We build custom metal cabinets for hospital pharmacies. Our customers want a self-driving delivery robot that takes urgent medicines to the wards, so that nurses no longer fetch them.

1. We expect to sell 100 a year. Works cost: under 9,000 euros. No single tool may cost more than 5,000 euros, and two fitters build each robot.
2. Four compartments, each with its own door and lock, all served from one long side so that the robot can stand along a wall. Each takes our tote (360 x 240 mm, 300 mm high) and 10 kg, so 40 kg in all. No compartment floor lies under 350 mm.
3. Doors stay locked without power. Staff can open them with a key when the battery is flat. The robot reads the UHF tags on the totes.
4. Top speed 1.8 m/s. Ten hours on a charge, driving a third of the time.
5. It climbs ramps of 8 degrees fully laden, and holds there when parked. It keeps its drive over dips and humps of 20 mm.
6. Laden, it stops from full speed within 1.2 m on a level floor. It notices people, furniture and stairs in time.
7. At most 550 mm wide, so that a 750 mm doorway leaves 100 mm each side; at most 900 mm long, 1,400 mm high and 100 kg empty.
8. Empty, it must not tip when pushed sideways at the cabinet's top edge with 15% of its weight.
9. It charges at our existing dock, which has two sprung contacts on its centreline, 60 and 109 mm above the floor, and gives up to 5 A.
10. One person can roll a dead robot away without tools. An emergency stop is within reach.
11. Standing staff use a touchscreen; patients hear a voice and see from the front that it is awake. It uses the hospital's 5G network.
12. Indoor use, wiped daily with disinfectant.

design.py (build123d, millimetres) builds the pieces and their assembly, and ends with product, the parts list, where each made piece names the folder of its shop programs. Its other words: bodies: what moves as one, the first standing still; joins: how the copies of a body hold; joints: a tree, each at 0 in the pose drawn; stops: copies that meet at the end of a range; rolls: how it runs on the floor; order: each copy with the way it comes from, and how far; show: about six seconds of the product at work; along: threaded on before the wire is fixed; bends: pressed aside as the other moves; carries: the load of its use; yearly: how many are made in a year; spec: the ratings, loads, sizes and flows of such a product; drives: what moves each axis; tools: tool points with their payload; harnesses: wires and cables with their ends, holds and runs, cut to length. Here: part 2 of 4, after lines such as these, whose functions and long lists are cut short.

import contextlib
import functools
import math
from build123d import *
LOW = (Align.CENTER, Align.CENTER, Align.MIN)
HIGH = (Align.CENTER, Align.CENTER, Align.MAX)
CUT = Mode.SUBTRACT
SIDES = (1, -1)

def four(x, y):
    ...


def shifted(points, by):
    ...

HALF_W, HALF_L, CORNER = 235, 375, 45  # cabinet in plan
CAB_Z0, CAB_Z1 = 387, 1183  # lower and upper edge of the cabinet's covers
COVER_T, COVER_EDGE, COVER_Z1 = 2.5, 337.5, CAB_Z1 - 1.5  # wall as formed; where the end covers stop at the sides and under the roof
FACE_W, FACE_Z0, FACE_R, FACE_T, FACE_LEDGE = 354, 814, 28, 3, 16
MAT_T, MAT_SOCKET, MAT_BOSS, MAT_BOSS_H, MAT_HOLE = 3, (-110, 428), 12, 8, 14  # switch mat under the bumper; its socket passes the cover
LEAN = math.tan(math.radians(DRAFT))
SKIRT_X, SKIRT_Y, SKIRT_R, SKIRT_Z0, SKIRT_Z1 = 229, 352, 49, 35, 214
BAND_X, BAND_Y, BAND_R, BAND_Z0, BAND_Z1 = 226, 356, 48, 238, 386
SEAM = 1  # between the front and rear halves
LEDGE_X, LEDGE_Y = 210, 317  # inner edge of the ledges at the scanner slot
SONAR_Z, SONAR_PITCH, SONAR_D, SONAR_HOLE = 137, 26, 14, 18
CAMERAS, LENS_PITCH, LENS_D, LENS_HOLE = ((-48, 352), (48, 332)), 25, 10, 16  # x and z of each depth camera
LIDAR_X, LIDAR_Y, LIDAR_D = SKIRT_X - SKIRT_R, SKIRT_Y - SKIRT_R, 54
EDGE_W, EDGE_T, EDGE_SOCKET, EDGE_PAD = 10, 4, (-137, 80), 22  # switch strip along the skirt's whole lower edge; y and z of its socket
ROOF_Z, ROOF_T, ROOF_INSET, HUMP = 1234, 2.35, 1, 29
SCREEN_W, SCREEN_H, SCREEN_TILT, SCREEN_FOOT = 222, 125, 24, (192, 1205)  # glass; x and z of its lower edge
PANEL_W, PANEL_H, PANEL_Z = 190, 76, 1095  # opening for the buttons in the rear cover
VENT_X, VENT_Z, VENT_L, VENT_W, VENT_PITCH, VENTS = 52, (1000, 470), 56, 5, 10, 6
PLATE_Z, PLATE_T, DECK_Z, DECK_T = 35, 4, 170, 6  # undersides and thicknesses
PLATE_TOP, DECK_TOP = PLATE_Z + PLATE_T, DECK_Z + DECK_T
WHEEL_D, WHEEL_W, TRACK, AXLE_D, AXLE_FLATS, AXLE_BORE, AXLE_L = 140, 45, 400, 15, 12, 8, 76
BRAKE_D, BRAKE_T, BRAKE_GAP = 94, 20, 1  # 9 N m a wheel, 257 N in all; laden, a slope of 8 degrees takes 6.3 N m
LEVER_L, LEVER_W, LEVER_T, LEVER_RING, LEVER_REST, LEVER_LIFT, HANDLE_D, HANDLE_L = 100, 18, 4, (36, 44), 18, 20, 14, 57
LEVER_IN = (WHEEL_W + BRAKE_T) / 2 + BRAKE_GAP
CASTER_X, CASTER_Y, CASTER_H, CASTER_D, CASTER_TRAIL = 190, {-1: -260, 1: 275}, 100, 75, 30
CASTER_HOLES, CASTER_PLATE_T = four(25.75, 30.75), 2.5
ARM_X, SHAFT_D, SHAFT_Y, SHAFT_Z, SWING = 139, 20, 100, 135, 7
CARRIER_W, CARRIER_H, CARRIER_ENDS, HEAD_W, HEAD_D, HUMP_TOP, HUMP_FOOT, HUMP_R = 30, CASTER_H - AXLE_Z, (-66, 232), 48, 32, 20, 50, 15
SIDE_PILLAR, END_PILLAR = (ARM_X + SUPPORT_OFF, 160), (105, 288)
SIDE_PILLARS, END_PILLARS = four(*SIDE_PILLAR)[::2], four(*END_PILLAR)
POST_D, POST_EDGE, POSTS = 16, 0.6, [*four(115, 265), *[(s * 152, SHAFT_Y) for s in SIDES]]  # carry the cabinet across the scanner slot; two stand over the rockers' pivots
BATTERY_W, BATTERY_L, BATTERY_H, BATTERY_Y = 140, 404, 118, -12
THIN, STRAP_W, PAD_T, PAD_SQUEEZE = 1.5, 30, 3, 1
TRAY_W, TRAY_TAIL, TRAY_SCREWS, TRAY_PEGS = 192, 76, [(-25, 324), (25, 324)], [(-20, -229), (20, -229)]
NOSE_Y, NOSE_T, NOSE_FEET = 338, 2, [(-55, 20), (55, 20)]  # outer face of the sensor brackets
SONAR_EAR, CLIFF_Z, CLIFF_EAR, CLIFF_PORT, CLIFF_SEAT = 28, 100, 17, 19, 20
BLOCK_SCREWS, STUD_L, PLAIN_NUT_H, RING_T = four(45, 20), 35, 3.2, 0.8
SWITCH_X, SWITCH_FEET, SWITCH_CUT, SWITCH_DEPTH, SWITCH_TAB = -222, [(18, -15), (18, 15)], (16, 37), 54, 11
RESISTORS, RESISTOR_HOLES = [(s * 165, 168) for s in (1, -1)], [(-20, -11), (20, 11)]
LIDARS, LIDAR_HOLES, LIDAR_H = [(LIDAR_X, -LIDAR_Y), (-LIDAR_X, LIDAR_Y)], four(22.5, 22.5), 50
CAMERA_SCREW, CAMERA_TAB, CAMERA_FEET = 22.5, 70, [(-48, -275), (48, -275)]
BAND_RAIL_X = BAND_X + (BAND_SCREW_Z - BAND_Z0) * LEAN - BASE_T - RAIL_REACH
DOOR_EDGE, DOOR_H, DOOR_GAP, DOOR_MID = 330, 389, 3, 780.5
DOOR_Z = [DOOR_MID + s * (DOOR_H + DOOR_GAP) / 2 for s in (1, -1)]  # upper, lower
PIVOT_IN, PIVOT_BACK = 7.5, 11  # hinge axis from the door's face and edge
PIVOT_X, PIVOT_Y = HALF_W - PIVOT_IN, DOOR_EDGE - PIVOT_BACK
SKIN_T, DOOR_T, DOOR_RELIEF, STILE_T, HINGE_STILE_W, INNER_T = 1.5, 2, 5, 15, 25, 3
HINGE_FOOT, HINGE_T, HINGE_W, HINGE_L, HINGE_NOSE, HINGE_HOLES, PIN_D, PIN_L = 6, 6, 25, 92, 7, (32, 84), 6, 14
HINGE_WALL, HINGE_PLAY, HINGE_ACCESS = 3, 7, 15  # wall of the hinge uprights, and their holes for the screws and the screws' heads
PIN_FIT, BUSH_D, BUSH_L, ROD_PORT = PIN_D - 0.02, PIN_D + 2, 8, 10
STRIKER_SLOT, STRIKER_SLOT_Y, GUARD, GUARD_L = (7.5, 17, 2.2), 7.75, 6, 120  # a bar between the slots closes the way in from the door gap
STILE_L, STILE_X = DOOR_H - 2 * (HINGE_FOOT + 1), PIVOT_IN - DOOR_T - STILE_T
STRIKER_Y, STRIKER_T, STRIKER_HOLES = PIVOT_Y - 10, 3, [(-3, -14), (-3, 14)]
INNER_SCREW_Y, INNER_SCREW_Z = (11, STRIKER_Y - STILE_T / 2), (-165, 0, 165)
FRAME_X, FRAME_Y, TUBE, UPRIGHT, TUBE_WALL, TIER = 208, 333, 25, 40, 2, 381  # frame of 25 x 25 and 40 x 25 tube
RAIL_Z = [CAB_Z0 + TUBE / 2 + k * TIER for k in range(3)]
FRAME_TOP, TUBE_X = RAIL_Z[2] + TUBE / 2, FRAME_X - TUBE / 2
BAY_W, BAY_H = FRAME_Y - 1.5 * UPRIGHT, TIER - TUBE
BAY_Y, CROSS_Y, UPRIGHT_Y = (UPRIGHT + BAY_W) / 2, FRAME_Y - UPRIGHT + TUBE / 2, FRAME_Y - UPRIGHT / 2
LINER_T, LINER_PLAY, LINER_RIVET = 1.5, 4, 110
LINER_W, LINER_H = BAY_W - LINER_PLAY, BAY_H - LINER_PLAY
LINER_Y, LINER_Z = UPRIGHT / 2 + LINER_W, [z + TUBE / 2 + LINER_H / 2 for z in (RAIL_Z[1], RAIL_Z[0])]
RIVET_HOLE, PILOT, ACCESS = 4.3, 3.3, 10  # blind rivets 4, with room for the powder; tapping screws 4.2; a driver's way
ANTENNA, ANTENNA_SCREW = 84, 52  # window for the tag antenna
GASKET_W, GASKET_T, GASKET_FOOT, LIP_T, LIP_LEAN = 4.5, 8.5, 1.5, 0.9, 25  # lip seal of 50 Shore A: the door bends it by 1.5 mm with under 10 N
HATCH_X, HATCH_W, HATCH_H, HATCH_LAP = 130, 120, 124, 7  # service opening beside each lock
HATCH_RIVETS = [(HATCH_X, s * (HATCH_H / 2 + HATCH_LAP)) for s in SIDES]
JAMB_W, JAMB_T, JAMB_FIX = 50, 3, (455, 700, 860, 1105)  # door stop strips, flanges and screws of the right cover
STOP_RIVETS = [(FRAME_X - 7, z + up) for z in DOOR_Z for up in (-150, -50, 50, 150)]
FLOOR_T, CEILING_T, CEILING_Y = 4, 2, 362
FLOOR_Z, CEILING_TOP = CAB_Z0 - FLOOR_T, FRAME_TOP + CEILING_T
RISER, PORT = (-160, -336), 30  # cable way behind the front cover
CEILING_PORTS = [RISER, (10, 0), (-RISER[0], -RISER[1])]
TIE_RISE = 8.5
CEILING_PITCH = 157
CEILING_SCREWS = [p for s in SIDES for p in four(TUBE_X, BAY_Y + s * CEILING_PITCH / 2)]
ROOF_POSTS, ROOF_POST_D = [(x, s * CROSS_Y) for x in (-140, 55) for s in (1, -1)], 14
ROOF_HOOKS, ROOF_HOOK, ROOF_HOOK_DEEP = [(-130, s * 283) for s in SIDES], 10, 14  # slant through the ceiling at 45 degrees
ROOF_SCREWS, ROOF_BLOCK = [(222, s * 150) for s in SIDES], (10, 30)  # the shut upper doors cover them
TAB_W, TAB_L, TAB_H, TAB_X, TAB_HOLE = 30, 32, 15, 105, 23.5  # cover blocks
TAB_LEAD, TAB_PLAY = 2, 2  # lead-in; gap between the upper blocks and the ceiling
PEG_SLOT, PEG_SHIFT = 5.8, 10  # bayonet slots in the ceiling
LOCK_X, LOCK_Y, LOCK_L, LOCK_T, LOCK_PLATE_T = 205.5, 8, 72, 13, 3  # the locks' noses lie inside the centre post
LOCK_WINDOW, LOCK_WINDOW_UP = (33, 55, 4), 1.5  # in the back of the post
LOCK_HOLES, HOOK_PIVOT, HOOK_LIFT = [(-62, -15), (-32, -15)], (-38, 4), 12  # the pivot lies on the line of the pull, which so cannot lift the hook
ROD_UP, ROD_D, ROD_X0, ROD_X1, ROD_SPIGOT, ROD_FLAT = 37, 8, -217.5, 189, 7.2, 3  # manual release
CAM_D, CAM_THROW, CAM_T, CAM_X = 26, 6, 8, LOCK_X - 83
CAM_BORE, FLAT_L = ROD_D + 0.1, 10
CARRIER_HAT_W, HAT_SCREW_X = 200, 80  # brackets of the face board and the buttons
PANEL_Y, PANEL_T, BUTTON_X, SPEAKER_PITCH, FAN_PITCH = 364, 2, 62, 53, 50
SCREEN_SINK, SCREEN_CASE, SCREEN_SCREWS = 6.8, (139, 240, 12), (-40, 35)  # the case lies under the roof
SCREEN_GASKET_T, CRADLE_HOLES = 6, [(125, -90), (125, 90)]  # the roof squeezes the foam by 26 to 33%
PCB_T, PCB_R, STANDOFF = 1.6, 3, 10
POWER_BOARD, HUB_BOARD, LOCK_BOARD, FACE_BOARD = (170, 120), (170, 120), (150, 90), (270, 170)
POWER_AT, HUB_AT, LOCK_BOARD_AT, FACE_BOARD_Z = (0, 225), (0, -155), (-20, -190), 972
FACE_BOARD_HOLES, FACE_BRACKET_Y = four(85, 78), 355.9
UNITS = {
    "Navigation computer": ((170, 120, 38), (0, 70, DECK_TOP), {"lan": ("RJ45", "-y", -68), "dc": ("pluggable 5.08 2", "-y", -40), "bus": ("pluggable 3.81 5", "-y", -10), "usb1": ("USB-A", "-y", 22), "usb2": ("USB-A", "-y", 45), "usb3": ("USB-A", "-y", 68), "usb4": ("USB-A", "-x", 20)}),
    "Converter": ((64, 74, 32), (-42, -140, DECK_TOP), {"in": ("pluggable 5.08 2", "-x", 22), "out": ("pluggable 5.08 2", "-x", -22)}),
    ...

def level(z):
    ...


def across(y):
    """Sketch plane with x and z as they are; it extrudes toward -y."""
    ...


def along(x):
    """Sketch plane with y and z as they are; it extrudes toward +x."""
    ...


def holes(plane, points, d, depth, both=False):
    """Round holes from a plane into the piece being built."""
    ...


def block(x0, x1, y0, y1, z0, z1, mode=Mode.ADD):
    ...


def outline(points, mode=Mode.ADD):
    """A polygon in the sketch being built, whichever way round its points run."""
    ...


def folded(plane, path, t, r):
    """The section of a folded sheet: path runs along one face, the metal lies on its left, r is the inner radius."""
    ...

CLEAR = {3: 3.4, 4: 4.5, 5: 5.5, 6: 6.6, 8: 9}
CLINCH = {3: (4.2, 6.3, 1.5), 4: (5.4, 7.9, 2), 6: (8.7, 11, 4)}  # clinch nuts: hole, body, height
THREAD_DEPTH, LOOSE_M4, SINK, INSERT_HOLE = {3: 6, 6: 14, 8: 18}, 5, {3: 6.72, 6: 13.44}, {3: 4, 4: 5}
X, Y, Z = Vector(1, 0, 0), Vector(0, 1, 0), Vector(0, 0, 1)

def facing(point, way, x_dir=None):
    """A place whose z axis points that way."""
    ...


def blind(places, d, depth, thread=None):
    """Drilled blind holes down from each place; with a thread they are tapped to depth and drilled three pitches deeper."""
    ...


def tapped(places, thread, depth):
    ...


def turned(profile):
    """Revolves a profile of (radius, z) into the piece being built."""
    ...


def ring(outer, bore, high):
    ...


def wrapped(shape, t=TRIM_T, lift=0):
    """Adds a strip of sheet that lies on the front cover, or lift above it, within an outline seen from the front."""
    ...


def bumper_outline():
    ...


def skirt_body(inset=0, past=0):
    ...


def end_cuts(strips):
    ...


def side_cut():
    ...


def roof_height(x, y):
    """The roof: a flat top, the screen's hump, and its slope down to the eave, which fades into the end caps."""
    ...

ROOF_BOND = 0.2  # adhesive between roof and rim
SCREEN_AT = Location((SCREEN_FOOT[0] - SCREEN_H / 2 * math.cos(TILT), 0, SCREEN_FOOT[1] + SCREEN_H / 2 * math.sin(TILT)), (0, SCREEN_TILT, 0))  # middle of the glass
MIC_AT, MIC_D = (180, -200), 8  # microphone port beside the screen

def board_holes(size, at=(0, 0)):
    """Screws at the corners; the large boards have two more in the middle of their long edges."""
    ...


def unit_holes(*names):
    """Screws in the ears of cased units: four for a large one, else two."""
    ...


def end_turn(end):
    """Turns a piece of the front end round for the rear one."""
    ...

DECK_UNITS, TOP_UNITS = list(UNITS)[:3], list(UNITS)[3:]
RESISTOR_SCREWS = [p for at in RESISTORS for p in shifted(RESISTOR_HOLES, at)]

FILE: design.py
# ---------------------------------------------------------------- cabinet
def tube(w, h, length, wall=TUBE_WALL):
    """Adds a frame tube along z."""
    with BuildSketch() as section:
        Rectangle(w, h)
        Rectangle(w - 2 * wall, h - 2 * wall, mode=CUT)
    extrude(section.sketch, amount=length)


HINGE_SCREW_Z = [z + s * (DOOR_H / 2 - h) for z in DOOR_Z for s in SIDES for h in HINGE_HOLES]
LINER_RIVET_Z = [z + s * LINER_RIVET for z in LINER_Z for s in SIDES]


def hinge_upright(end):
    screws = [(end * (PIVOT_Y - UPRIGHT_Y), z - CAB_Z0) for z in HINGE_SCREW_Z]
    with BuildPart() as upright:
        tube(TUBE, UPRIGHT, FRAME_TOP - CAB_Z0, HINGE_WALL)
        holes(across(end * UPRIGHT / 2), shifted(STOP_RIVETS, (-TUBE_X, -CAB_Z0)), RIVET_HOLE, HINGE_WALL, both=True)
        holes(along(0), screws, HINGE_PLAY, TUBE)  # play to set the door gaps
        holes(along(0), screws, HINGE_ACCESS, -TUBE)
    return upright.part


def make_front_hinge_upright():
    return hinge_upright(-1)


def make_rear_hinge_upright():
    return hinge_upright(1)


def make_right_upright():
    """Drawn as the front one."""
    with BuildPart() as upright:
        tube(TUBE, UPRIGHT, FRAME_TOP - CAB_Z0)
        holes(across(-UPRIGHT / 2), [(0, z - CAB_Z0) for z in JAMB_FIX], PILOT, TUBE_WALL, both=True)
    return upright.part


def middle_post():
    """Adds a post between the compartments; the holes for the liners' rivets are drilled after welding, measured from the sills."""
    tube(TUBE, UPRIGHT, FRAME_TOP - CAB_Z0)
    holes(across(0), [(0, z - CAB_Z0) for z in LINER_RIVET_Z], RIVET_HOLE, UPRIGHT, both=True)


def striker_slots():
    with BuildSketch(along(0)) as slots:
        with Locations(*[(s * STRIKER_SLOT_Y, z - CAB_Z0) for z in DOOR_Z for s in SIDES]):
            RectangleRounded(*STRIKER_SLOT)
    return slots.sketch


def lock_windows():
    with BuildSketch(along(0)) as windows:
        with Locations(*[(0, z + LOCK_WINDOW_UP - CAB_Z0) for z in DOOR_Z]):
            RectangleRounded(*LOCK_WINDOW)
    return windows.sketch


def make_centre_post():
    with BuildPart() as post:
        middle_post()
        extrude(striker_slots(), amount=TUBE, mode=CUT)
        extrude(lock_windows(), amount=-TUBE, mode=CUT)
        holes(along(0), [(0, z + ROD_UP - CAB_Z0) for z in DOOR_Z], BUSH_D, -TUBE)  # bush of the release rod
    return post.part


def make_lock_guard():
    with BuildPart() as guard:
        Box(GUARD, GUARD, GUARD_L)
    return guard.part


def make_back_post():
    with BuildPart() as post:
        middle_post()
        holes(along(0), [(0, z + ROD_UP - CAB_Z0) for z in DOOR_Z], ROD_PORT, TUBE, both=True)
    return post.part


def make_side_rail():
    with BuildPart() as rail:
        tube(TUBE, TUBE, BAY_W)
    return rail.part


def make_top_rail():
    """A side rail with the pilot holes for the ceiling's screws, which are drilled after welding."""
    with BuildPart() as rail:
        tube(TUBE, TUBE, BAY_W)
        holes(across(0), [(0, (BAY_W + s * CEILING_PITCH) / 2) for s in SIDES], PILOT, -TUBE)
    return rail.part


def make_cross_rail():
    """All six are drilled alike; its middle lies at z = half."""
    half = FRAME_X - TUBE
    with BuildPart() as rail:
        tube(TUBE, TUBE, 2 * half)
        holes(along(0), [(0, half + s * HAT_SCREW_X) for s in SIDES], PILOT, TUBE, both=True)
    return rail.part


def make_lock_plate():
    with BuildPart() as plate:
        block(-LOCK_L, FRAME_X - TUBE - LOCK_X, -LOCK_PLATE_T / 2, LOCK_PLATE_T / 2, -105, 24)  # welded to the post below the window
        holes(across(0), LOCK_HOLES, CLEAR[4], LOCK_PLATE_T, both=True)
    return plate.part


def tab_y(end, top):
    """Where a cover block is cemented; at the top of the front cover that is the back of the window's seat."""
    return end * (HALF_L - COVER_T - (FACE_T if top and end < 0 else 0))


def tab_holes(top, ends=SIDES):
    return [(s * TAB_X, tab_y(e, top) - e * TAB_HOLE) for e in ends for s in SIDES]


def make_cabinet_floor():
    with BuildPart() as floor:
        with BuildSketch():
            RectangleRounded(2 * (BAND_X + 3), 2 * (BAND_Y + 3), BAND_R + 3)
            with GridLocations(0, 250, 1, 2):
                RectangleRounded(190, 170, 30, mode=CUT)
        extrude(amount=FLOOR_T)
        holes(Plane.XY, POSTS, CLEAR[8], FLOOR_T)
        holes(Plane.XY, four(BAND_RAIL_X, SIDE_PILLAR[1]) + CAMERA_FEET, CLEAR[6], FLOOR_T)
        holes(Plane.XY, tab_holes(False), LOOSE_M4, FLOOR_T)
        holes(Plane.XY, [RISER], PORT, FLOOR_T)
    return floor.part


def make_ceiling():
    """Carries the upper electronics; its turned-up edge is the white strip over the doors."""
    with BuildPart() as ceiling:
        extrude(folded(across(0), [(0, 0), (HALF_W, 0), (HALF_W, CAB_Z1 - FRAME_TOP)], CEILING_T, CEILING_T), amount=FRAME_Y - 0.5, both=True)
        with BuildSketch():
            RectangleRounded(2 * FRAME_X, 2 * CEILING_Y, 15)
        extrude(amount=CEILING_T)
        for s in SIDES:  # the door stops pass here
            block(HALF_W - JAMB_W - 1, HALF_W, s * (FRAME_Y - 0.5), s * HALF_L, 0, CEILING_T, CUT)
        holes(Plane.XY, CEILING_SCREWS, LOOSE_M4, CEILING_T)
        holes(Plane.XY, ROOF_SCREWS, 3.8, CEILING_T)
        with BuildSketch():  # each hook of the roof bears under the outer end of its slot
            with Locations(*shifted(ROOF_HOOKS, (-ROOF_HOOK / math.sqrt(2) - 0.3, 0))):
                Rectangle(2 * ROOF_HOOK, ROOF_HOOK + 2, align=(Align.MIN, Align.CENTER))
        extrude(amount=CEILING_T, mode=CUT)
        with BuildSketch():  # the covers' pegs go in from the edge and then sideways
            for x, y in tab_holes(True):
                with Locations((x + PEG_SHIFT / 2, y)):
                    SlotCenterToCenter(PEG_SHIFT, PEG_SLOT)
                with Locations((x + PEG_SHIFT, y + math.copysign(10, y))):
                    Rectangle(PEG_SLOT, 20)
        extrude(amount=CEILING_T, mode=CUT)
        holes(Plane.XY, CEILING_PORTS, PORT, CEILING_T)
        holes(Plane.XY, unit_holes(*TOP_UNITS) + CRADLE_HOLES, PILOT, CEILING_T)
        holes(Plane.XY, board_holes(LOCK_BOARD, LOCK_BOARD_AT), 4.2, CEILING_T)  # clinch standoffs M3
    return ceiling.part


def make_liner_shell():
    """Floor, outer wall and ceiling of a compartment; the outer wall lies at y = 0."""
    with BuildPart() as shell:
        extrude(folded(along(0), [(LINER_W, LINER_H / 2), (0, LINER_H / 2), (0, -LINER_H / 2), (LINER_W, -LINER_H / 2)], LINER_T, LINER_T), amount=FRAME_X, both=True)
    return shell.part


def make_liner_wall():
    """Back and divider of a compartment."""
    half = LINER_H / 2 - LINER_T
    with BuildPart() as wall:
        extrude(folded(level(0), [(FRAME_X, LINER_W), (-FRAME_X, LINER_W), (-FRAME_X, LINER_T)], LINER_T, LINER_T), amount=half, both=True)
        chamfer(wall.edges().filter_by(Axis.X).group_by(Axis.Y)[0], LINER_T)
        with BuildSketch(along(-FRAME_X)):
            with Locations((LINER_W / 2, 0)):
                RectangleRounded(ANTENNA, ANTENNA, 6)
        extrude(amount=LINER_T, mode=CUT)
        holes(along(-FRAME_X), [(LINER_W / 2, s * ANTENNA_SCREW) for s in SIDES], CLEAR[3], LINER_T)
        with BuildSketch(across(LINER_W)):
            with Locations((HATCH_X, 0)):
                RectangleRounded(HATCH_W, HATCH_H, 8)
        extrude(amount=LINER_T, mode=CUT)
        holes(across(LINER_W), HATCH_RIVETS, RIVET_HOLE, LINER_T)
        holes(across(LINER_W), four(TUBE_X, LINER_RIVET), CLEAR[4], LINER_T)
    return wall.part


def make_lock_hatch():
    """Closes the opening in the divider; its rivets are drilled out to change a lock."""
    with BuildPart() as hatch:
        with BuildSketch(across(0)):
            RectangleRounded(HATCH_W + 2 * HATCH_LAP, HATCH_H + 4 * HATCH_LAP, 8)
        extrude(amount=LINER_T)
        holes(across(0), shifted(HATCH_RIVETS, (-HATCH_X, 0)), RIVET_HOLE, LINER_T)
    return hatch.part


def bay_outline(z, grow):
    with BuildSketch(level(z)) as mouth:
        RectangleRounded(BAY_W + 2 * grow, BAY_H + 2 * grow, grow + 1.5)
    return mouth.sketch


LIP_TIP = 0.3  # how far the lip's edge and root stand back from the mouth
LIP_ROOT = LIP_TIP + round((GASKET_T - GASKET_FOOT) * math.tan(math.radians(LIP_LEAN)), 1)


def under_lip():
    with BuildPart() as room:
        loft([bay_outline(0, LIP_ROOT), bay_outline(GASKET_FOOT, LIP_ROOT), bay_outline(GASKET_T, LIP_TIP)], ruled=True)
    return room.part


def make_door_gasket():
    with BuildPart() as gasket:
        extrude(bay_outline(0, LIP_ROOT + GASKET_W), amount=GASKET_FOOT)
        loft([bay_outline(GASKET_FOOT, LIP_ROOT + LIP_T), bay_outline(GASKET_T, LIP_TIP + LIP_T)], ruled=True)
        add(under_lip(), mode=CUT)
    return gasket.part


def make_screen_gasket():
    with BuildPart() as frame:
        with BuildSketch():
            RectangleRounded(SCREEN_H + 14, SCREEN_W + 14, 6)
            RectangleRounded(SCREEN_H + 2, SCREEN_W + 2, 2, mode=CUT)
        extrude(amount=SCREEN_GASKET_T)
    return frame.part


def make_door_stop():
    with BuildPart() as stop:
        Box(JAMB_W, JAMB_T, CAB_Z1 - CAB_Z0, align=LOW)
        holes(across(0), shifted(STOP_RIVETS, (JAMB_W / 2 - HALF_W, -CAB_Z0)), CLEAR[4], JAMB_T, both=True)
    return stop.part


def make_right_cover():
    end = FRAME_Y + SKIN_T
    with BuildPart() as cover:
        extrude(folded(level(CAB_Z0), [(JAMB_W - HALF_W, end), (-HALF_W, end), (-HALF_W, -end), (JAMB_W - HALF_W, -end)], SKIN_T, SKIN_T), amount=CAB_Z1 - CAB_Z0)
        block(-FRAME_X - 2, 0, -HALF_L, HALF_L, FRAME_TOP - 1, CAB_Z1, CUT)
        holes(across(0), [(-TUBE_X, z) for z in JAMB_FIX], 5, HALF_L, both=True)
        with BuildSketch(along(-HALF_W)):  # key locks: 19.2 with flats 16.2 apart
            with Locations(*[(0, z + ROD_UP) for z in DOOR_Z]):
                Circle(9.6)
            Rectangle(16.2, 3 * CAB_Z1, mode=Mode.INTERSECT)
        extrude(amount=SKIN_T, mode=CUT)
    return cover.part


TAB_SECTION = [(0, -TAB_H), (TAB_L + TAB_LEAD, -TAB_H), (TAB_L + TAB_LEAD, -TAB_LEAD), (TAB_L - TAB_LEAD, 0), (0, 0)]


def make_cover_block():
    with BuildPart() as tab:
        with BuildSketch(along(0)):
            outline(TAB_SECTION)
        extrude(amount=TAB_W / 2, both=True)
        holes(Plane.XY, [(0, TAB_HOLE)], INSERT_HOLE[4], -TAB_H)  # heat-set insert M4
    return tab.part


ROOF_ROOM = ROOF_Z - ROOF_T - ROOF_BOND * 0.75 - CEILING_TOP


def make_roof_post():
    return ring(ROOF_POST_D, 0, ROOF_ROOM)


ROOF_HOOK_L = round((ROOF_ROOM + CEILING_T) * math.sqrt(2), 1)  # from the ceiling's underside to the roof


def make_roof_hook():
    with BuildPart() as hook:
        with BuildSketch(level(-ROOF_HOOK_DEEP)):
            Rectangle(ROOF_HOOK, ROOF_HOOK)
        extrude(amount=2 * ROOF_HOOK_L)
        split(bisect_by=Plane((0, 0, ROOF_HOOK_L), z_dir=(-1, 0, 1)), keep=Keep.BOTTOM)
    return hook.part


ROOF_BLOCK_H, ROOF_BLOCK_SLOPE = 14.1, 5  # to the underside of the rim's flange


def make_roof_block():
    with BuildPart() as piece:
        Box(*ROOF_BLOCK, 2 * ROOF_BLOCK_H, align=LOW)
        split(bisect_by=Plane(Location((0, 0, ROOF_BLOCK_H), (0, ROOF_BLOCK_SLOPE, 0))), keep=Keep.BOTTOM)
        blind([facing((0, 0, 0), -Z)], INSERT_HOLE[3], 9)  # heat-set insert M3
    return piece.part


def hat(face_y, t):
    """Adds a bracket that spans the upper and middle cross rails at the front, and stands out to face_y."""
    foot, low, high = -CROSS_Y - TUBE / 2 - t, RAIL_Z[1] + 14, RAIL_Z[2] - 14
    extrude(folded(along(0), [(foot, high + 23), (foot, high), (-face_y, high), (-face_y, low), (foot, low), (foot, low - 23)], t, t), amount=CARRIER_HAT_W / 2, both=True)
    holes(across(foot), [(s * HAT_SCREW_X, z) for s in SIDES for z in RAIL_Z[1:]], 5.5, -t)


def make_face_bracket():
    with BuildPart() as bracket:
        hat(FACE_BRACKET_Y, THIN)
        with BuildSketch(across(-FACE_BRACKET_Y)):
            with Locations((0, FACE_BOARD_Z)):
                RectangleRounded(140, 290, 12)
        extrude(amount=-THIN, mode=CUT)
        holes(across(-FACE_BRACKET_Y), shifted(FACE_BOARD_HOLES, (0, FACE_BOARD_Z)), 4.2, -THIN)  # clinch standoffs M3
    return bracket.part


def make_button_panel():
    face = across(-PANEL_Y)
    with BuildPart() as panel:
        hat(PANEL_Y, PANEL_T)
        holes(face, [(0, PANEL_Z)], 22.3, -PANEL_T)  # stop button, IEC 60947-5-1
        holes(face, [(s * BUTTON_X, PANEL_Z) for s in SIDES], 19.2, -PANEL_T)
        for x, bore, pitch in ((-VENT_X, 61, SPEAKER_PITCH), (VENT_X, 57, FAN_PITCH)):
            holes(face, [(x, VENT_Z[0])], bore, -PANEL_T)
            holes(face, shifted(four(pitch / 2, pitch / 2), (x, VENT_Z[0])), CLINCH[3][0], -PANEL_T)
        with BuildSketch(face):
            with Locations((0, 885)):
                RectangleRounded(140, 120, 12)
        extrude(amount=-PANEL_T, mode=CUT)
    return panel.part


SCREEN_FIX = [(SCREEN_AT * Pos(u, 0, -SCREEN_SINK - SCREEN_CASE[2] / 2)).position for u in SCREEN_SCREWS]


def make_screen_cradle():
    side = SCREEN_CASE[1] / 2 + THIN
    with BuildPart() as cradle:
        extrude(folded(along(82), [(-side, ROOF_Z + HUMP), (-side, CEILING_TOP), (side, CEILING_TOP), (side, ROOF_Z + HUMP)], THIN, THIN), amount=92)
        split(bisect_by=Plane(SCREEN_AT).offset(-SCREEN_SINK), keep=Keep.BOTTOM)
        holes(across(0), [(p.X, p.Z) for p in SCREEN_FIX], 3.8, HALF_L, both=True)
        holes(level(CEILING_TOP), CRADLE_HOLES, LOOSE_M4, THIN)
    return cradle.part


def make_release_rod():
    """Along z from the key lock; flats for the lock's socket and the cam's set screw."""
    length = ROD_X1 - ROD_X0
    with BuildPart() as rod:
        turned([(0, 0), (ROD_D / 2 - 0.5, 0), (ROD_D / 2, 0.5), (ROD_D / 2, length - ROD_SPIGOT), (PIN_D / 2, length - ROD_SPIGOT), (PIN_D / 2, length - 0.5), (PIN_D / 2 - 0.5, length), (0, length)])
        for z in (0, CAM_X - ROD_X0 - FLAT_L / 2):
            block(-ROD_D, ROD_D, ROD_FLAT, ROD_D, z, z + FLAT_L, CUT)
    return rod.part


def make_release_cam():
    """Half a turn presses the tails of both hooks of a tier down."""
    with BuildPart() as cam:
        with Locations((0, CAM_THROW)):
            Cylinder(CAM_D / 2, CAM_T)
        Hole(CAM_BORE / 2)
        holes(across(0), [(0, 0)], 4, -CAM_D)
    return cam.part


# ---------------------------------------------------------------- door: origin on the hinge axis at half height, the face toward +x, the leaf along +y
DOOR_TIP, DOOR_BACK = PIVOT_Y - DOOR_GAP / 2, STILE_X - INNER_T
HINGE_NOTCH, STILE_BACK = 14, 7


def make_door_skin():
    end = DOOR_TIP - DOOR_RELIEF
    with BuildPart() as skin:
        extrude(folded(across(end), [(DOOR_BACK, -DOOR_H / 2), (PIVOT_IN, -DOOR_H / 2), (PIVOT_IN, DOOR_H / 2), (DOOR_BACK, DOOR_H / 2)], DOOR_T, DOOR_T), amount=end - HINGE_NOTCH)
        extrude(folded(level(0), [(-6, -PIVOT_BACK), (PIVOT_IN, -PIVOT_BACK), (PIVOT_IN, HINGE_NOTCH)], DOOR_T, DOOR_T), amount=STILE_L / 2, both=True)
        extrude(folded(level(0), [(PIVOT_IN, end), (PIVOT_IN, DOOR_TIP), (DOOR_BACK, DOOR_TIP)], DOOR_T, DOOR_T), amount=DOOR_H / 2 - DOOR_RELIEF, both=True)
    return skin.part


def make_hinge_stile():
    with BuildPart() as stile:
        block(STILE_X, STILE_X + STILE_T, -STILE_BACK, HINGE_STILE_W - STILE_BACK, -STILE_L / 2, STILE_L / 2)
        blind([facing((0, 0, s * STILE_L / 2), s * Z) for s in SIDES], BUSH_D - 0.2, BUSH_L)
        for s in SIDES:
            holes(level(s * STILE_L / 2), [(0, 0)], BUSH_D, -s * BUSH_L)  # H7 for the bushes; its floor keeps the pin captive
        tapped([facing((STILE_X, INNER_SCREW_Y[0], z), -X) for z in INNER_SCREW_Z], 3, THREAD_DEPTH[3])
    return stile.part


def make_lock_stile():
    with BuildPart() as stile:
        block(STILE_X, STILE_X + STILE_T, STRIKER_Y - STILE_T, STRIKER_Y, -STILE_L / 2, STILE_L / 2)
        tapped([facing((STILE_X, INNER_SCREW_Y[1], z), -X) for z in INNER_SCREW_Z], 3, THREAD_DEPTH[3])
        holes(across(STRIKER_Y), STRIKER_HOLES, LOOSE_M4, STILE_T)  # play to set the catch; the screws' heads lie inside the door
    return stile.part


def make_door_inner_face():
    half = DOOR_H / 2 - DOOR_T - 0.7
    with BuildPart() as face:
        block(DOOR_BACK, STILE_X, HINGE_NOTCH, DOOR_TIP - DOOR_T - 0.7, -half, half)
        block(DOOR_BACK, STILE_X, 0, HINGE_NOTCH, -STILE_L / 2 + 0.5, STILE_L / 2 - 0.5)
        block(DOOR_BACK, STILE_X, STRIKER_Y - 0.7, DOOR_TIP, -8, 8, CUT)  # the striker passes here
        with Locations(*[facing((DOOR_BACK, y, z), -X) for y in INNER_SCREW_Y for z in INNER_SCREW_Z]):
            CounterSinkHole(CLEAR[3] / 2, SINK[3] / 2, INNER_T, 90)
    return face.part


def make_striker():
    """A barbed tongue that holds 500 N; its slope lifts the hook, which drops in 3 mm deep behind the barb."""
    barb = LOCK_X - 7.5 - PIVOT_X
    foot = [(3.5, 20), (STILE_X + 0.5, 20), (STILE_X + 0.5, 6)]
    notch, nose = [(barb + 8, 6), (barb + 8, 2.2), (barb, 2.2), (barb, 6)], [(barb - 2, 6), (barb - 9.5, 1.5)]
    with BuildPart() as striker:
        with BuildSketch(across(STRIKER_Y + STRIKER_T)):
            outline(foot + notch + nose + [(x, -z) for x, z in (foot + nose)[::-1]])
        extrude(amount=STRIKER_T)
        holes(across(STRIKER_Y), STRIKER_HOLES, 4, -STRIKER_T)
    return striker.part


HINGE_BACK = FRAME_X - PIVOT_X


def hinge_foot():
    """Tapers from the leg to a round nose about the pin."""
    x, y = HINGE_BACK + HINGE_T, HINGE_W / 2
    turn = math.atan2(y, x) - math.acos(HINGE_NOSE / math.hypot(x, y))
    u, v = HINGE_NOSE * math.cos(turn), HINGE_NOSE * math.sin(turn)
    with BuildSketch() as foot:
        with BuildLine():
            Polyline((u, v), (x, y), (x, -y), (u, -v))
            ThreePointArc((u, -v), (HINGE_NOSE, 0), (u, v))
        make_face()
    return foot.sketch


def make_hinge_bracket():
    """Drawn as a lower one: the pin stands on the origin, the leg runs up the frame."""
    with BuildPart() as bracket:
        extrude(hinge_foot(), amount=HINGE_FOOT, dir=Z)
        block(HINGE_BACK, HINGE_BACK + HINGE_T, -HINGE_W / 2, HINGE_W / 2, 0, HINGE_L)
        holes(Plane.XY, [(0, 0)], PIN_FIT, HINGE_FOOT)  # press fit
        holes(along(HINGE_BACK), [(0, z) for z in HINGE_HOLES], 6, HINGE_T)
    return bracket.part


# ---------------------------------------------------------------- boards
def bare_board(size, points):
    with BuildPart() as board:
        with BuildSketch():
            RectangleRounded(*size, PCB_R)
        extrude(amount=PCB_T)
        holes(Plane.XY, points, 3.2, PCB_T)
    return board.part


def make_power_board():
    return bare_board(POWER_BOARD, board_holes(POWER_BOARD))


def make_hub_board():
    return bare_board(HUB_BOARD, board_holes(HUB_BOARD))


def make_lock_board():
    return bare_board(LOCK_BOARD, board_holes(LOCK_BOARD))


def make_face_board():
    return bare_board(FACE_BOARD, FACE_BOARD_HOLES)


# ---------------------------------------------------------------- bought units
def make_hub_stator():
    """Axle, wound core and built-in drive; z points outward from the wheel's middle."""
    with BuildPart() as stator:
        turned([(0, -AXLE_L), (AXLE_D / 2, -AXLE_L), (AXLE_D / 2, -8), (34, -8), (34, -14), (53.5, -14), (53.5, 14), (34, 14), (34, 8), (AXLE_D / 2, 8), (AXLE_D / 2, 19), (0, 19)])
        with PolarLocations(46, 27):
            Box(11, 4, 28, mode=CUT)
        for s in SIDES:
            block(-10, 10, s * AXLE_FLATS / 2, s * 10, -AXLE_L, ARM_X + CARRIER_W / 2 - TRACK / 2, CUT)
        holes(level(-AXLE_L), [(0, 0)], AXLE_BORE, AXLE_L)
    return stator.part


def make_hub_brake():
    """The coil case, fast on the axle; the ends of its window stop the lever. The disc, its splined hub, the cams and the detent aren't drawn."""
    face, (inner, outer) = -WHEEL_W / 2 - BRAKE_GAP, LEVER_RING
    with BuildPart() as brake:
        turned([(AXLE_D / 2, face), (BRAKE_D / 2, face), (BRAKE_D / 2, face - BRAKE_T + 1), (BRAKE_D / 2 - 1, face - BRAKE_T), (AXLE_D / 2, face - BRAKE_T)])
        with BuildSketch(level(-LEVER_IN)):
            Circle(outer + 0.2)
            for s in (-1, 0, 1):
                Rectangle(BRAKE_D, LEVER_W, rotation=s * LEVER_LIFT / 2, align=(Align.MIN, Align.CENTER))
            Circle(inner - 0.05, mode=CUT)
        extrude(amount=LEVER_T / 2 + 0.1, both=True, mode=CUT)
    return brake.part


def make_brake_lever():
    inner, outer = LEVER_RING
    with BuildPart() as lever:
        with BuildSketch(level(-LEVER_IN)):
            Circle(outer)
            with Locations((LEVER_L / 2, 0)):
                SlotCenterToCenter(LEVER_L, LEVER_W)
            Circle(inner, mode=CUT)
        extrude(amount=LEVER_T / 2, both=True)
        holes(level(-LEVER_IN), [(LEVER_L, 0)], CLEAR[6], LEVER_T, both=True)
    return lever.part


def make_hub_rotor():
    half = WHEEL_W / 2
    with BuildPart() as rotor:
        turned([(9, -half), (61, -half), (61, half), (0, half), (0, 19.6), (17.55, 19.6), (17.55, 9), (22, 9), (22, 18.5), (57, 18.5), (57, 14), (54, 14), (54, -14), (57, -14), (57, -18.5), (22, -18.5), (22, -9), (17.55, -9), (17.55, -19.6), (9, -19.6)])
    return rotor.part


def make_tyre():
    with BuildPart() as tyre:
        Cylinder(WHEEL_D / 2, WHEEL_W)
        fillet(tyre.edges().filter_by(GeomType.CIRCLE), 5)
        Hole(61)
    return tyre.part


def make_caster_plate():
    with BuildPart() as plate:
        with BuildSketch():
            RectangleRounded(67, 77, 6)
        extrude(amount=-CASTER_PLATE_T)
        holes(Plane.XY, CASTER_HOLES, 8.2, -CASTER_PLATE_T)
        turned([(0, -2.5), (18, -2.5), (23, -6.8), (5, -6.8), (5, -14.2), (7.4, -14.2), (5, -16.5), (0, -16.5)])
    return plate.part


CASTER_AXLE = (0, CASTER_TRAIL, CASTER_D / 2 - CASTER_H)

def make_caster_fork():
    _, y, z = CASTER_AXLE
    with BuildPart() as fork:
        with BuildSketch(along(0)) as side:
            outline([(-25, -11.5), (25, -11.5), (y + 12, z - 11), (y - 7, z - 11), (-25, -21)])
            fillet(side.vertices().group_by(Axis.Y)[0], 8)
        extrude(amount=18.5, both=True)
        block(-16, 16, -50, 50, -CASTER_H, -14, CUT)
        turned([(0, -11.5), (25, -11.5), (23, -7), (0, -7)])
        holes(Plane.XY, [(0, 0)], 10.2, -20)
        with Locations(facing(CASTER_AXLE, X)):
            Cylinder(4, 50)
        for s in SIDES:
            with BuildSketch(along(s * 18.5)):
                with Locations((y, z)):
                    RegularPolygon(6.5, 6, major_radius=False)
            extrude(amount=s * 5.2)
    return fork.part


def make_caster_wheel():
    side = [(4.1, 15.8), (9, 15.8), (9, 5), (25, 5), (25, 12.5), (CASTER_D / 2, 12.5)]
    with BuildPart() as wheel:
        turned(side + [(r, -z) for r, z in side[::-1]])
        fillet(wheel.edges().filter_by(GeomType.CIRCLE).group_by(SortBy.RADIUS)[-1], 4)
    return wheel.part


def flanged_bush(bore, outer, length, flange):
    inner, t = bore / 2 + 0.03, (outer - bore) / 2
    with BuildPart() as bush:
        turned([(inner, t), (flange / 2, t), (flange / 2, 0), (outer / 2, 0), (outer / 2, t + 0.5 - length), (outer / 2 - 0.3, t - length), (inner, t - length)])
    return bush.part


def grommet(hole, t):
    inner, outer = hole / 2 - 4, hole / 2 + 2.5
    with BuildPart() as rubber:
        turned([(inner, -2.2), (outer, -2.2), (outer, 0), (hole / 2, 0), (hole / 2, t), (outer, t), (outer, t + 2.2), (inner, t + 2.2)])
    return rubber.part


def make_floor_bushing():
    r = PORT / 2
    with BuildPart() as bushing:
        turned([(r - 1.3, -3), (r - 0.3, -3), (r + 0.5, 0), (r, 0), (r, FLOOR_T), (r + 2, FLOOR_T), (r + 2, FLOOR_T + 1.5), (r - 3, FLOOR_T + 1.5), (r - 3, FLOOR_T), (r - 1.3, FLOOR_T)])
        with Locations((0, 0, FLOOR_T)):
            with PolarLocations(r, 8):
                Box(5, 1.5, 10, align=HIGH, mode=CUT)
    return bushing.part


# Sockets: width, height, depth
SOCKET = {"RJ45": (11.9, 6.9, 13), "USB-A": (13, 6, 12), "USB-C": (9, 3.4, 6.5), "SMA": (6.4, 6.4, 4), "XT60": (16, 8.6, 8), "JST XH 2": (7.6, 6, 5), "JST XH 3": (10.1, 6, 5), "JST XH 4": (12.6, 6, 5),
          "JST PH 2": (6.2, 4.8, 4.5), "pluggable 5.08 2": (11, 9, 8), "pluggable 3.81 5": (20, 7.5, 7)}
WAYS = {"+x": X, "-x": -X, "+y": Y, "-y": -Y}


def socket(plug, at, out, row=None):
    with Locations(facing(at, out, row)):
        Box(*SOCKET[plug], align=HIGH, mode=CUT)
        if plug == "RJ45":  # latch notch, IEC 60603-7
            with Locations((0, 4)):
                Box(6.1, 4, 13, align=HIGH, mode=CUT)
        if plug == "XT60":
            with GridLocations(7.2, 0, 2, 1):
                Cylinder(1.75, 8, align=HIGH)


def unit_socket(name, port):
    """Plug, mouth and way out of a cased unit's socket, in the unit's coordinates."""
    (w, l, h), _, sockets = UNITS[name]
    plug, side, offset = sockets[port]
    out = WAYS[side]
    return plug, Vector(out.X * w / 2 or offset, out.Y * l / 2 or offset, h / 2), out


def cased_unit(name, fins=0):
    (w, l, h), at, sockets = UNITS[name]
    with BuildPart() as unit:
        with BuildSketch():
            RectangleRounded(w, l, 3)
        extrude(amount=h)
        with BuildSketch():
            with Locations(*{(0, y - at[1]) for _, y in unit_holes(name)}):
                SlotOverall(w + 23, 14)
        extrude(amount=2)
        holes(Plane.XY, shifted(unit_holes(name), (-at[0], -at[1])), 4.8, 2)
        if fins:
            with Locations((0, 0, h)):
                with GridLocations((w - 14) / (fins - 1), 0, fins, 1):
                    Box(4, l, 12, mode=CUT)
        for port in sockets:
            socket(*unit_socket(name, port))
    return unit.part


BATTERY_SOCKET, BATTERY_BUS = Vector(-40, BATTERY_L / 2, 60), Vector(-40, BATTERY_L / 2, 95)


def make_battery():
    with BuildPart() as battery:
        Box(BATTERY_W, BATTERY_L, BATTERY_H, align=LOW)
        fillet(battery.edges(), 4)
        socket("XT60", BATTERY_SOCKET, Y)
        socket("JST XH 3", BATTERY_BUS, Y)
        block(-20, 60, BATTERY_L / 2 - 15, BATTERY_L / 2, 75, 98, CUT)  # grip
    return battery.part


def make_braking_resistor():
    with BuildPart() as resistor:
        Box(50, 29, 2, align=LOW)
        Box(50, 15, 15, align=LOW)
        holes(Plane.XY, RESISTOR_HOLES, 3.3, 2)
        with Locations(*[(-27, s * 3.5, 9) for s in SIDES]):
            Box(4, 2.5, 0.6)
    return resistor.part


def make_main_switch():
    w, h = SWITCH_CUT[0] / 2 - 0.15, SWITCH_CUT[1] / 2 - 0.15
    with BuildPart() as switch:
        block(-w, w, -h, h, 12 - SWITCH_DEPTH, 0)
        block(-w - 2, w + 2, -h - 2, h + 2, 0, 2)
        with BuildSketch(along(0)):  # rocker and snap wings
            outline([(-13, 2), (13, 2), (12, 7), (0, 4), (-13, 3)])
            for s in SIDES:
                outline([(s * h, -NOSE_T), (s * (h + 0.6), -NOSE_T), (s * h, -8)])
        extrude(amount=5.5, both=True)
        with Locations(*[(0, s * SWITCH_TAB, -SWITCH_DEPTH) for s in SIDES]):  # studs M4; each ring lies between two nuts
            Cylinder(2, 12, align=LOW)
            with Locations((0, 0, 12), (0, 0, 12 - PLAIN_NUT_H - RING_T)):
                Cylinder(3.8, PLAIN_NUT_H, align=HIGH)
    return switch.part


def make_ultrasonic_sensor():
    with BuildPart() as sensor:
        with BuildSketch():
            RectangleRounded(2 * SONAR_EAR + 9, 22, 4)
        extrude(amount=12)
        with GridLocations(SONAR_PITCH, 0, 2, 1):
            Cylinder(SONAR_D / 2, 18, align=LOW)
        holes(Plane.XY, [(s * SONAR_EAR, 0) for s in SIDES], 3, 8)
        socket("JST XH 4", (0, 0, 0), -Z)
    return sensor.part


def make_cliff_sensor():
    """Its window looks down, along -y."""
    with BuildPart() as sensor:
        with BuildSketch():
            RectangleRounded(2 * CLIFF_EAR + 9, 20, 3)
        extrude(amount=14)
        with BuildSketch(across(-10)):
            with Locations((0, 8)):
                SlotOverall(18, 7)
        extrude(amount=-1, mode=CUT)
        holes(Plane.XY, [(s * CLIFF_EAR, 0) for s in SIDES], 3, 8)
        socket("JST XH 4", (0, 0, 0), -Z)
    return sensor.part


MAT_MOUTH = Vector(MAT_SOCKET[0], MAT_BOSS_H - HALF_L, MAT_SOCKET[1])


def make_bumper_mat():
    with BuildPart() as mat:
        wrapped(bumper_outline(), MAT_T)
        with Locations(facing(MAT_MOUTH, Y)):
            Cylinder(MAT_BOSS / 2, MAT_BOSS_H, align=HIGH)
        socket("JST PH 2", MAT_MOUTH, Y)
    return mat.part


EDGE_WALL = Vector(-SKIRT_X - (SKIRT_Z1 - EDGE_SOCKET[1]) * LEAN, *EDGE_SOCKET)
EDGE_MOUTH = EDGE_WALL + X * MAT_BOSS_H


def make_skirt_switch():
    """Follows the lower edge of a half of the skirt: along the sides, round both caster arches and across the nose."""
    with BuildPart() as bare:
        block(-2 * HALF_W, 2 * HALF_W, -2 * HALF_L, 0, SKIRT_Z0 + EDGE_W, BAND_Z0)
        extrude(offset(side_cut(), EDGE_W, mode=Mode.PRIVATE), amount=2 * HALF_W, both=True, mode=CUT)
        extrude(offset(end_cuts(False), EDGE_W, mode=Mode.PRIVATE), amount=90, dir=(0, -1, 0), mode=CUT)
        holes(along(-LEDGE_X), [EDGE_SOCKET], EDGE_PAD, -40)
    with BuildPart() as strip:
        add(skirt_body(-EDGE_T))
        add(skirt_body(0, 1), mode=CUT)
        split(bisect_by=across(-SEAM / 2), keep=Keep.TOP)
        add(bare.part, mode=CUT)
        extrude(side_cut(), amount=HALF_W + 20, both=True, mode=CUT)
        extrude(end_cuts(False), amount=90, dir=(0, -1, 0), mode=CUT)
        with Locations(facing(EDGE_MOUTH, X)):
            Cylinder(MAT_BOSS / 2, MAT_BOSS_H + 1, align=HIGH)
        socket("JST PH 2", EDGE_MOUTH, X)
    return strip.part


def make_depth_camera():
    with BuildPart() as camera:
        with BuildSketch():
            SlotOverall(90, 25)
        extrude(amount=25)
        with GridLocations(LENS_PITCH, 0, 3, 1):
            Cylinder(LENS_D / 2, 30.5, align=LOW)
        holes(Plane.XY, [(s * CAMERA_SCREW, 0) for s in SIDES], 3, 8)
        socket("USB-C", (0, 0, 0), -Z)
    return camera.part


LIDAR_SOCKET = Vector(-LIDAR_D / 2 - 2, 0, 9)
FIELD_SOCKET = LIDAR_SOCKET - Y * 13


def make_lidar():
    with BuildPart() as lidar:
        Cylinder(LIDAR_D / 2, LIDAR_H, align=LOW)
        fillet(lidar.edges().sort_by(Axis.Z)[-1], 3)
        with BuildSketch():
            RectangleRounded(LIDAR_D + 1, LIDAR_D + 1, 5)
        extrude(amount=3)
        block(LIDAR_SOCKET.X, 0, -17.5, 10, 0, 16)
        holes(Plane.XY, LIDAR_HOLES, CLEAR[3], 3)
        socket("USB-C", LIDAR_SOCKET, -X)
        socket("JST PH 2", FIELD_SOCKET, -X)
    return lidar.part


def make_tag_antenna():
    with BuildPart() as antenna:
        with BuildSketch():
            RectangleRounded(ANTENNA + 12, 2 * ANTENNA_SCREW + 12, 6)
        extrude(amount=10)
        with BuildSketch():
            RectangleRounded(ANTENNA - 1, ANTENNA - 1, 6)
        extrude(amount=-LINER_T)
        holes(Plane.XY, [(0, s * ANTENNA_SCREW) for s in SIDES], 3, 8)
    return antenna.part


SCREEN_SOCKET = Vector(-45, 20, -SCREEN_SINK - SCREEN_CASE[2] - 7)


def make_touchscreen():
    w, l, h = SCREEN_CASE
    with BuildPart() as screen:
        with BuildSketch():
            RectangleRounded(SCREEN_H, SCREEN_W, 4)
        extrude(amount=-SCREEN_SINK)
        block(-w / 2, w / 2, -l / 2, l / 2, -SCREEN_SINK - h, -SCREEN_SINK)
        block(-45, 0, -35, 35, -SCREEN_SINK - h - 12, -SCREEN_SINK - h)  # controller
        for s in SIDES:
            holes(across(s * l / 2), [(u, -SCREEN_SINK - h / 2) for u in SCREEN_SCREWS], 3, 8, both=True)
        socket("USB-C", SCREEN_SOCKET, -X)
    return screen.part


def make_microphone():
    with BuildPart() as microphone:
        Box(22, 18, 10, align=LOW)
        Cylinder(MIC_D / 2 - 0.8, roof_height(*MIC_AT) - CEILING_TOP - 4, align=LOW)
    return microphone.part


LOCK_SOCKET = Vector(-LOCK_L, 0, -14)


def make_lock_case():
    with BuildPart() as case:
        block(-LOCK_L, 0, -LOCK_T / 2, LOCK_T / 2, -24, 27)
        block(-LOCK_L, 0, -5, 5, -2, 25, CUT)
        block(-18.5, 0, -5, 5, -8, 0, CUT)  # the striker's mouth
        with Locations(facing((HOOK_PIVOT[0], 0, HOOK_PIVOT[1]), Y)):
            Cylinder(2, LOCK_T)
        block(-26, -22, -5, 5, -2, 9)  # the hook rests here
        holes(across(0), LOCK_HOLES, CLEAR[4], LOCK_T, both=True)
        socket("JST XH 4", LOCK_SOCKET, -X, Z)
    return case.part


def make_lock_hook():
    with BuildPart() as hook:
        with BuildSketch(across(0)):
            outline([(-7.4, 3), (-6, 3), (-2, 7), (-2, 15), (-76, 15), (-76, 26), (-88, 26), (-88, 9), (-43, 9), (-43, 4), (-33, 4), (-33, 9), (-7.4, 9)])
            with Locations(HOOK_PIVOT):
                Circle(5)
                Circle(2.05, mode=CUT)
        extrude(amount=4, both=True)
    return hook.part


def make_key_barrel():
    with BuildPart() as barrel:
        Cylinder(9.5, 16, align=HIGH)
        Box(16, 20, 40, mode=Mode.INTERSECT)
        turned([(0, 0), (11.5, 0), (10.5, 2.5), (0, 2.5)])
        Hole(6.55)
    return barrel.part


def make_key_plug():
    with BuildPart() as socket_d:
        with Locations((0, 0, -17)):
            Cylinder(ROD_D / 2 + 0.1, 7, align=HIGH)
        block(-5, 5, ROD_FLAT + 0.05, 6, -30, 0, CUT)
    with BuildPart() as plug:
        turned([(0, 3.5), (7.5, 3.5), (7.5, 2.6), (6.5, 2.6), (6.5, -16.1), (7.5, -16.1), (7.5, -24), (0, -24)])
        add(socket_d.part, mode=CUT)
        Box(1.6, 7, 20, mode=CUT)  # keyway
    return plug.part


STOP_TAGS, STOP_DEPTH = four(5, 5), 32


def make_stop_body():
    with BuildPart() as body:
        turned([(0, -25), (10, -25), (10, -13), (11, -13), (11, 0), (14.75, 0), (14.75, 11), (9.15, 11), (9.15, 5.2), (0, 5.2)])
        with Locations(*[(*p, -STOP_DEPTH) for p in STOP_TAGS]):
            Box(0.5, 2.8, 8, align=LOW)
    return body.part


def make_stop_head():
    with BuildPart() as head:
        turned([(0, 10.2), (9, 10.2), (9, 20), (20, 20), (20, 39), (0, 39)])
        fillet(head.edges().filter_by(GeomType.CIRCLE).sort_by(Axis.Z)[-1], 9.5)
    return head.part


def make_push_button():
    with BuildPart() as button:
        turned([(0, 2.3), (7.25, 2.3), (7.25, 2), (10, 2), (11, 0), (9.5, 0), (9.5, -16), (8.5, -16), (8.5, -30), (0, -30)])
        with Locations((-4.75, 0, -30), (4.75, 0, -30)):
            Box(0.5, 2.8, 7, align=HIGH)
    return button.part


def make_key_switch():
    with BuildPart() as switch:
        turned([(0, 3.5), (7.5, 3.5), (7.5, 2.5), (10.5, 2.5), (11.5, 0), (9.5, 0), (9.5, -16), (8.5, -16), (8.5, -30), (0, -30)])
        Box(1.6, 7, 20, mode=CUT)  # keyway
        with Locations((-4.75, 0, -30), (4.75, 0, -30)):
            Box(0.5, 2.8, 7, align=HIGH)
    return switch.part


def make_speaker():
    with BuildPart() as speaker:
        with BuildSketch():
            RectangleRounded(66, 66, 6.5)
            Circle(29, mode=CUT)
        extrude(amount=0.8)
        turned([(0, -33), (22.5, -33), (22.5, -19), (25.5, -19), (29.9, 0), (29.9, 0.8), (28, 0.8), (9.6, -14), (0, -11)])
        holes(Plane.XY, four(SPEAKER_PITCH / 2, SPEAKER_PITCH / 2), 3.6, 1)
    return speaker.part


def make_fan():
    with BuildPart() as fan:
        with BuildSketch():
            RectangleRounded(60, 60, 4)
            Circle(28.5, mode=CUT)
            Circle(14.5)
        extrude(amount=15)
        with PolarLocations(21.5, 3):
            Box(16, 3, 2.4, align=LOW)
        with Locations((0, 0, 9)):
            with PolarLocations(20, 7):
                Box(14, 12, 1, rotation=(40, 0, 0))
        holes(Plane.XY, four(FAN_PITCH / 2, FAN_PITCH / 2), 4.3, 15)
    return fan.part


def make_tie_mount():
    with BuildPart() as mount:
        Box(19, 19, 1.5, align=LOW)
        Box(10, 8, 5, align=LOW)
        block(-2.5, 2.5, -4, 4, 1.5, 3.5, CUT)
    return mount.part


# ---------------------------------------------------------------- standard parts
SHOULDERS = {"SHOULDER": 6, "LOW SHOULDER": 2}


def screw(standard, d, length):
    cap, button = {3: 5.5, 4: 7, 6: 10, 8: 13}, {3: 5.7, 4: 7.6, 6: 10.5, 8: 14}
    r, tip = d / 2, [(0, -length), (0.4 * d, -length), (d / 2, 0.1 * d - length)]
    if standard == "ISO4762":
        profile = tip + [(r, 0), (cap[d] / 2, 0), (cap[d] / 2, 0.9 * d), (cap[d] / 2 - 0.1 * d, d), (0, d)]
    elif standard == "ISO7380":
        profile = tip + [(r, 0), (button[d] / 2, 0), (button[d] / 2, 0.08 * d), (0.42 * button[d], 0.3 * d), (0.36 * d, 0.55 * d), (0, 0.55 * d)]
    elif standard == "ISO7380-2":
        profile = tip + [(r, 0), (1.13 * d, 0), (1.13 * d, 0.2 * d), (button[d] / 2, 0.2 * d), (0.36 * d, 0.55 * d), (0, 0.55 * d)]
    elif standard in SHOULDERS:
        high = SHOULDERS[standard]
        profile = tip + [(r, 0), (2.5, 0), (2.5, high), (4.5, high), (4.5, high + 4), (0, high + 4)]
    elif standard == "ISO10642":
        profile = tip + [(r, -0.62 * d), (1.12 * d, 0), (0, 0)]
    elif standard == "ISO4026":
        profile = tip + [(r, 0), (0, 0)]
    else:  # tapping screw with a pan head
        profile = [(0, -length), (0.1 * d, -length), (r, 0.8 * d - length), (r, 0), (0.95 * d, 0), (0.95 * d, 0.48 * d), (0.63 * d, 0.83 * d), (0, 0.83 * d)]
    with BuildPart() as part:
        turned(profile)
        with BuildSketch(level(profile[-1][1])):
            RegularPolygon((0.4 if standard == "ISO4762" else 0.28) * d, 6, major_radius=False)
        extrude(amount=-0.4 * d, mode=CUT)
    return part.part


def nut(d, flats, high, collar=0):
    with BuildPart() as part:
        with BuildSketch():
            RegularPolygon(flats / 2, 6, major_radius=False)
        extrude(amount=high)
        if collar:
            Cylinder(0.46 * flats, high + collar, align=LOW)
        Hole(d / 2)
    return part.part


def clinch_nut(d):
    hole, body, high = CLINCH[d]
    with BuildPart() as part:
        turned([(d / 2, -0.9), (hole / 2, -0.9), (hole / 2, 0), (body / 2, 0), (body / 2, high), (d / 2, high)])
    return part.part


def make_hinge_pin():
    with BuildPart() as part:
        Cylinder(PIN_D / 2, PIN_L, align=LOW)
        chamfer(part.edges().filter_by(GeomType.CIRCLE), 0.5)
    return part.part


def insert(d):
    with BuildPart() as part:
        turned([(d / 2, -2 * d), (INSERT_HOLE[d] / 2, -2 * d), (INSERT_HOLE[d] / 2, 0), (d / 2, 0)])
    return part.part


def make_hex_standoff():
    with BuildPart() as part:
        with BuildSketch():
            RegularPolygon(2.75, 6, major_radius=False, rotation=30)
        extrude(amount=STANDOFF)
        Cylinder(1.5, 6, align=HIGH)
        holes(level(STANDOFF), [(0, 0)], 3, -6)
    return part.part


def blind_rivet(grip):
    with BuildPart() as part:
        turned([(0, 1.7), (2.5, 1.5), (4.2, 0.6), (4.2, 0), (2, 0), (2, -grip), (2.9, -grip - 1.2), (2.2, -grip - 4), (0, -grip - 4)])
    return part.part


# ================================================================ assembly, in its order
PLACES, JOINS, BODIES, JOINTS, STOPS, DRIVES, WHEELS = {}, [], {"frame": []}, [], [], [], []
ORDER, TIES = [], {}
benches = [ORDER]


def put(name, places, way=Z, travel=60, join=None):
    """Places copies of a piece as one step of the order; join is (kind, the copy or copies that they are joined to)."""
    copies = place(name, places)
    step(copies, way, travel)
    if join:
        others = [join[1]] * len(copies) if isinstance(join[1], str) else join[1]
        JOINS.extend([a, b, join[0]] for a, b in zip(copies, others))
    return copies


def place(name, places):
    known = PLACES.setdefault(name, [])
    first = len(known) + 1
    known.extend(places if isinstance(places, list) else [places])
    return [f"{name}-{k}" for k in range(first, len(known) + 1)]


def xyz(v):
    return [round(c, 4) + 0 for c in Vector(v)]


def step(copies, way=Z, travel=60):
    benches[-1].append({"put": [*copies], "from": xyz(way), "travel": travel} if benches[-1] else {"put": [*copies]})


@contextlib.contextmanager
def aside(name, way=Z, travel=200):
    """What is put within is built on a bench of its own, and then goes in as one."""
    benches.append([])
    yield
    steps = benches.pop()
    benches[-1] += [{"group": name, "steps": steps}, {"put": ["@" + name], "from": xyz(way), "travel": travel}]


def on_level(points, z):
    return [(x, y, z) for x, y in points]


def fasten(name, points, way, join=None):
    """Screws, nuts or rivets that bear at the points and come from that way."""
    return put(name, [facing(p, way) for p in points], way, 12 + FASTENER_L.get(name, 10), join)


def by_way_of(*moves):
    """The last step takes several straight moves, given from its place outward."""
    benches[-1][-1] = {"put": benches[-1][-1]["put"], "path": [xyz(move) for move in moves]}


def hinge(name, on, at, axis, **more):
    JOINTS.append({"name": name, "type": "hinge", "on": on, "moves": name, "at": xyz(at), "axis": xyz(axis), **more})


def way_of(at, way):
    return (at * Pos(way)).position - at.position


def tie_mounts(host, normal, along, travel=400, **points):
    """Sticks tie mounts on a copy; the bundles run over them along a way."""
    mounts = put("Tie mount", [facing(p, normal, along) for p in points.values()], normal, travel, ("glue", host))
    for (name, p), mount in zip(points.items(), mounts):
        TIES[name] = {"tie": mount, "at": xyz(Vector(p) + normal * TIE_RISE), "along": xyz(along)}


SCREWS = {"Screw M3x6": ("ISO7380", 3, 6), "Screw M3x8": ("ISO7380", 3, 8), "Screw M3x20": ("ISO7380", 3, 20), "Screw M4x8": ("ISO7380", 4, 8), "Screw M4x10": ("ISO7380", 4, 10), "Screw M4x20": ("ISO7380", 4, 20),
          "Screw M4x35": ("ISO7380", 4, 35), "Hinge screw": ("ISO7380-2", 6, 8), "Cover peg screw": ("SHOULDER", 4, 8), "Screw M6x16": ("ISO7380", 6, 16), "Clamp screw": ("ISO4762", 6, 45), "Skirt screw": ("ISO7380-2", 4, 8),
          "Tray peg screw": ("LOW SHOULDER", 4, 6), "Screw M8x20": ("ISO7380", 8, 20), "Screw M8x16": ("ISO7380", 8, 16), "Door screw": ("ISO10642", 3, 8), "Set screw": ("ISO4026", 4, 12), "Tapping screw": ("TAPPING", 4.2, 13)}
FASTENER_L = {name: size[2] for name, size in SCREWS.items()}
HOME = Location()

# Bottom plate, pillars and braking resistors
put("Bottom plate", Pos(0, 0, PLATE_Z))
put("Pillar", [Pos(*p, PLATE_TOP) for p in SIDE_PILLARS + END_PILLARS])
fasten("Screw M6x16", on_level(SIDE_PILLARS + END_PILLARS, PLATE_Z), -Z)
fasten("Tray peg screw", on_level(TRAY_PEGS, PLATE_TOP), Z)
put("Braking resistor", [Pos(x, y, PLATE_TOP) * end_turn(-x) for x, y in RESISTORS], Z, 150)
fasten("Screw M3x6", on_level(RESISTOR_SCREWS, PLATE_TOP + 2), Z)

# Each rocker takes its drive wheel and its rear caster; the shaft aligns both supports before they are screwed down
ARMS = dict(zip(SIDES, ("left", "right")))


def caster(corner, on, x, y, screw_name, t):
    """Bolts a caster under a sheet of thickness t."""
    top, axle = Pos(x, y, CASTER_H), Vector(x, y, CASTER_H) + Vector(CASTER_AXLE)
    plate, fork, wheel = place("Caster plate", top), place("Caster fork", top), place("Caster wheel", facing(axle, X))
    step(plate + fork + wheel, -Z)
    BODIES[f"{corner} caster swivel"], BODIES[f"{corner} caster wheel"] = fork, wheel
    hinge(f"{corner} caster swivel", on, top.position, Z)
    hinge(f"{corner} caster wheel", f"{corner} caster swivel", axle, X)
    WHEELS.append([f"{corner} caster wheel", wheel[0]])
    bolts = shifted(CASTER_HOLES, (x, y))
    return plate + fasten(screw_name, on_level(bolts, CASTER_H - CASTER_PLATE_T), -Z) + fasten("Nut M8", on_level(bolts, CASTER_H + t), Z)
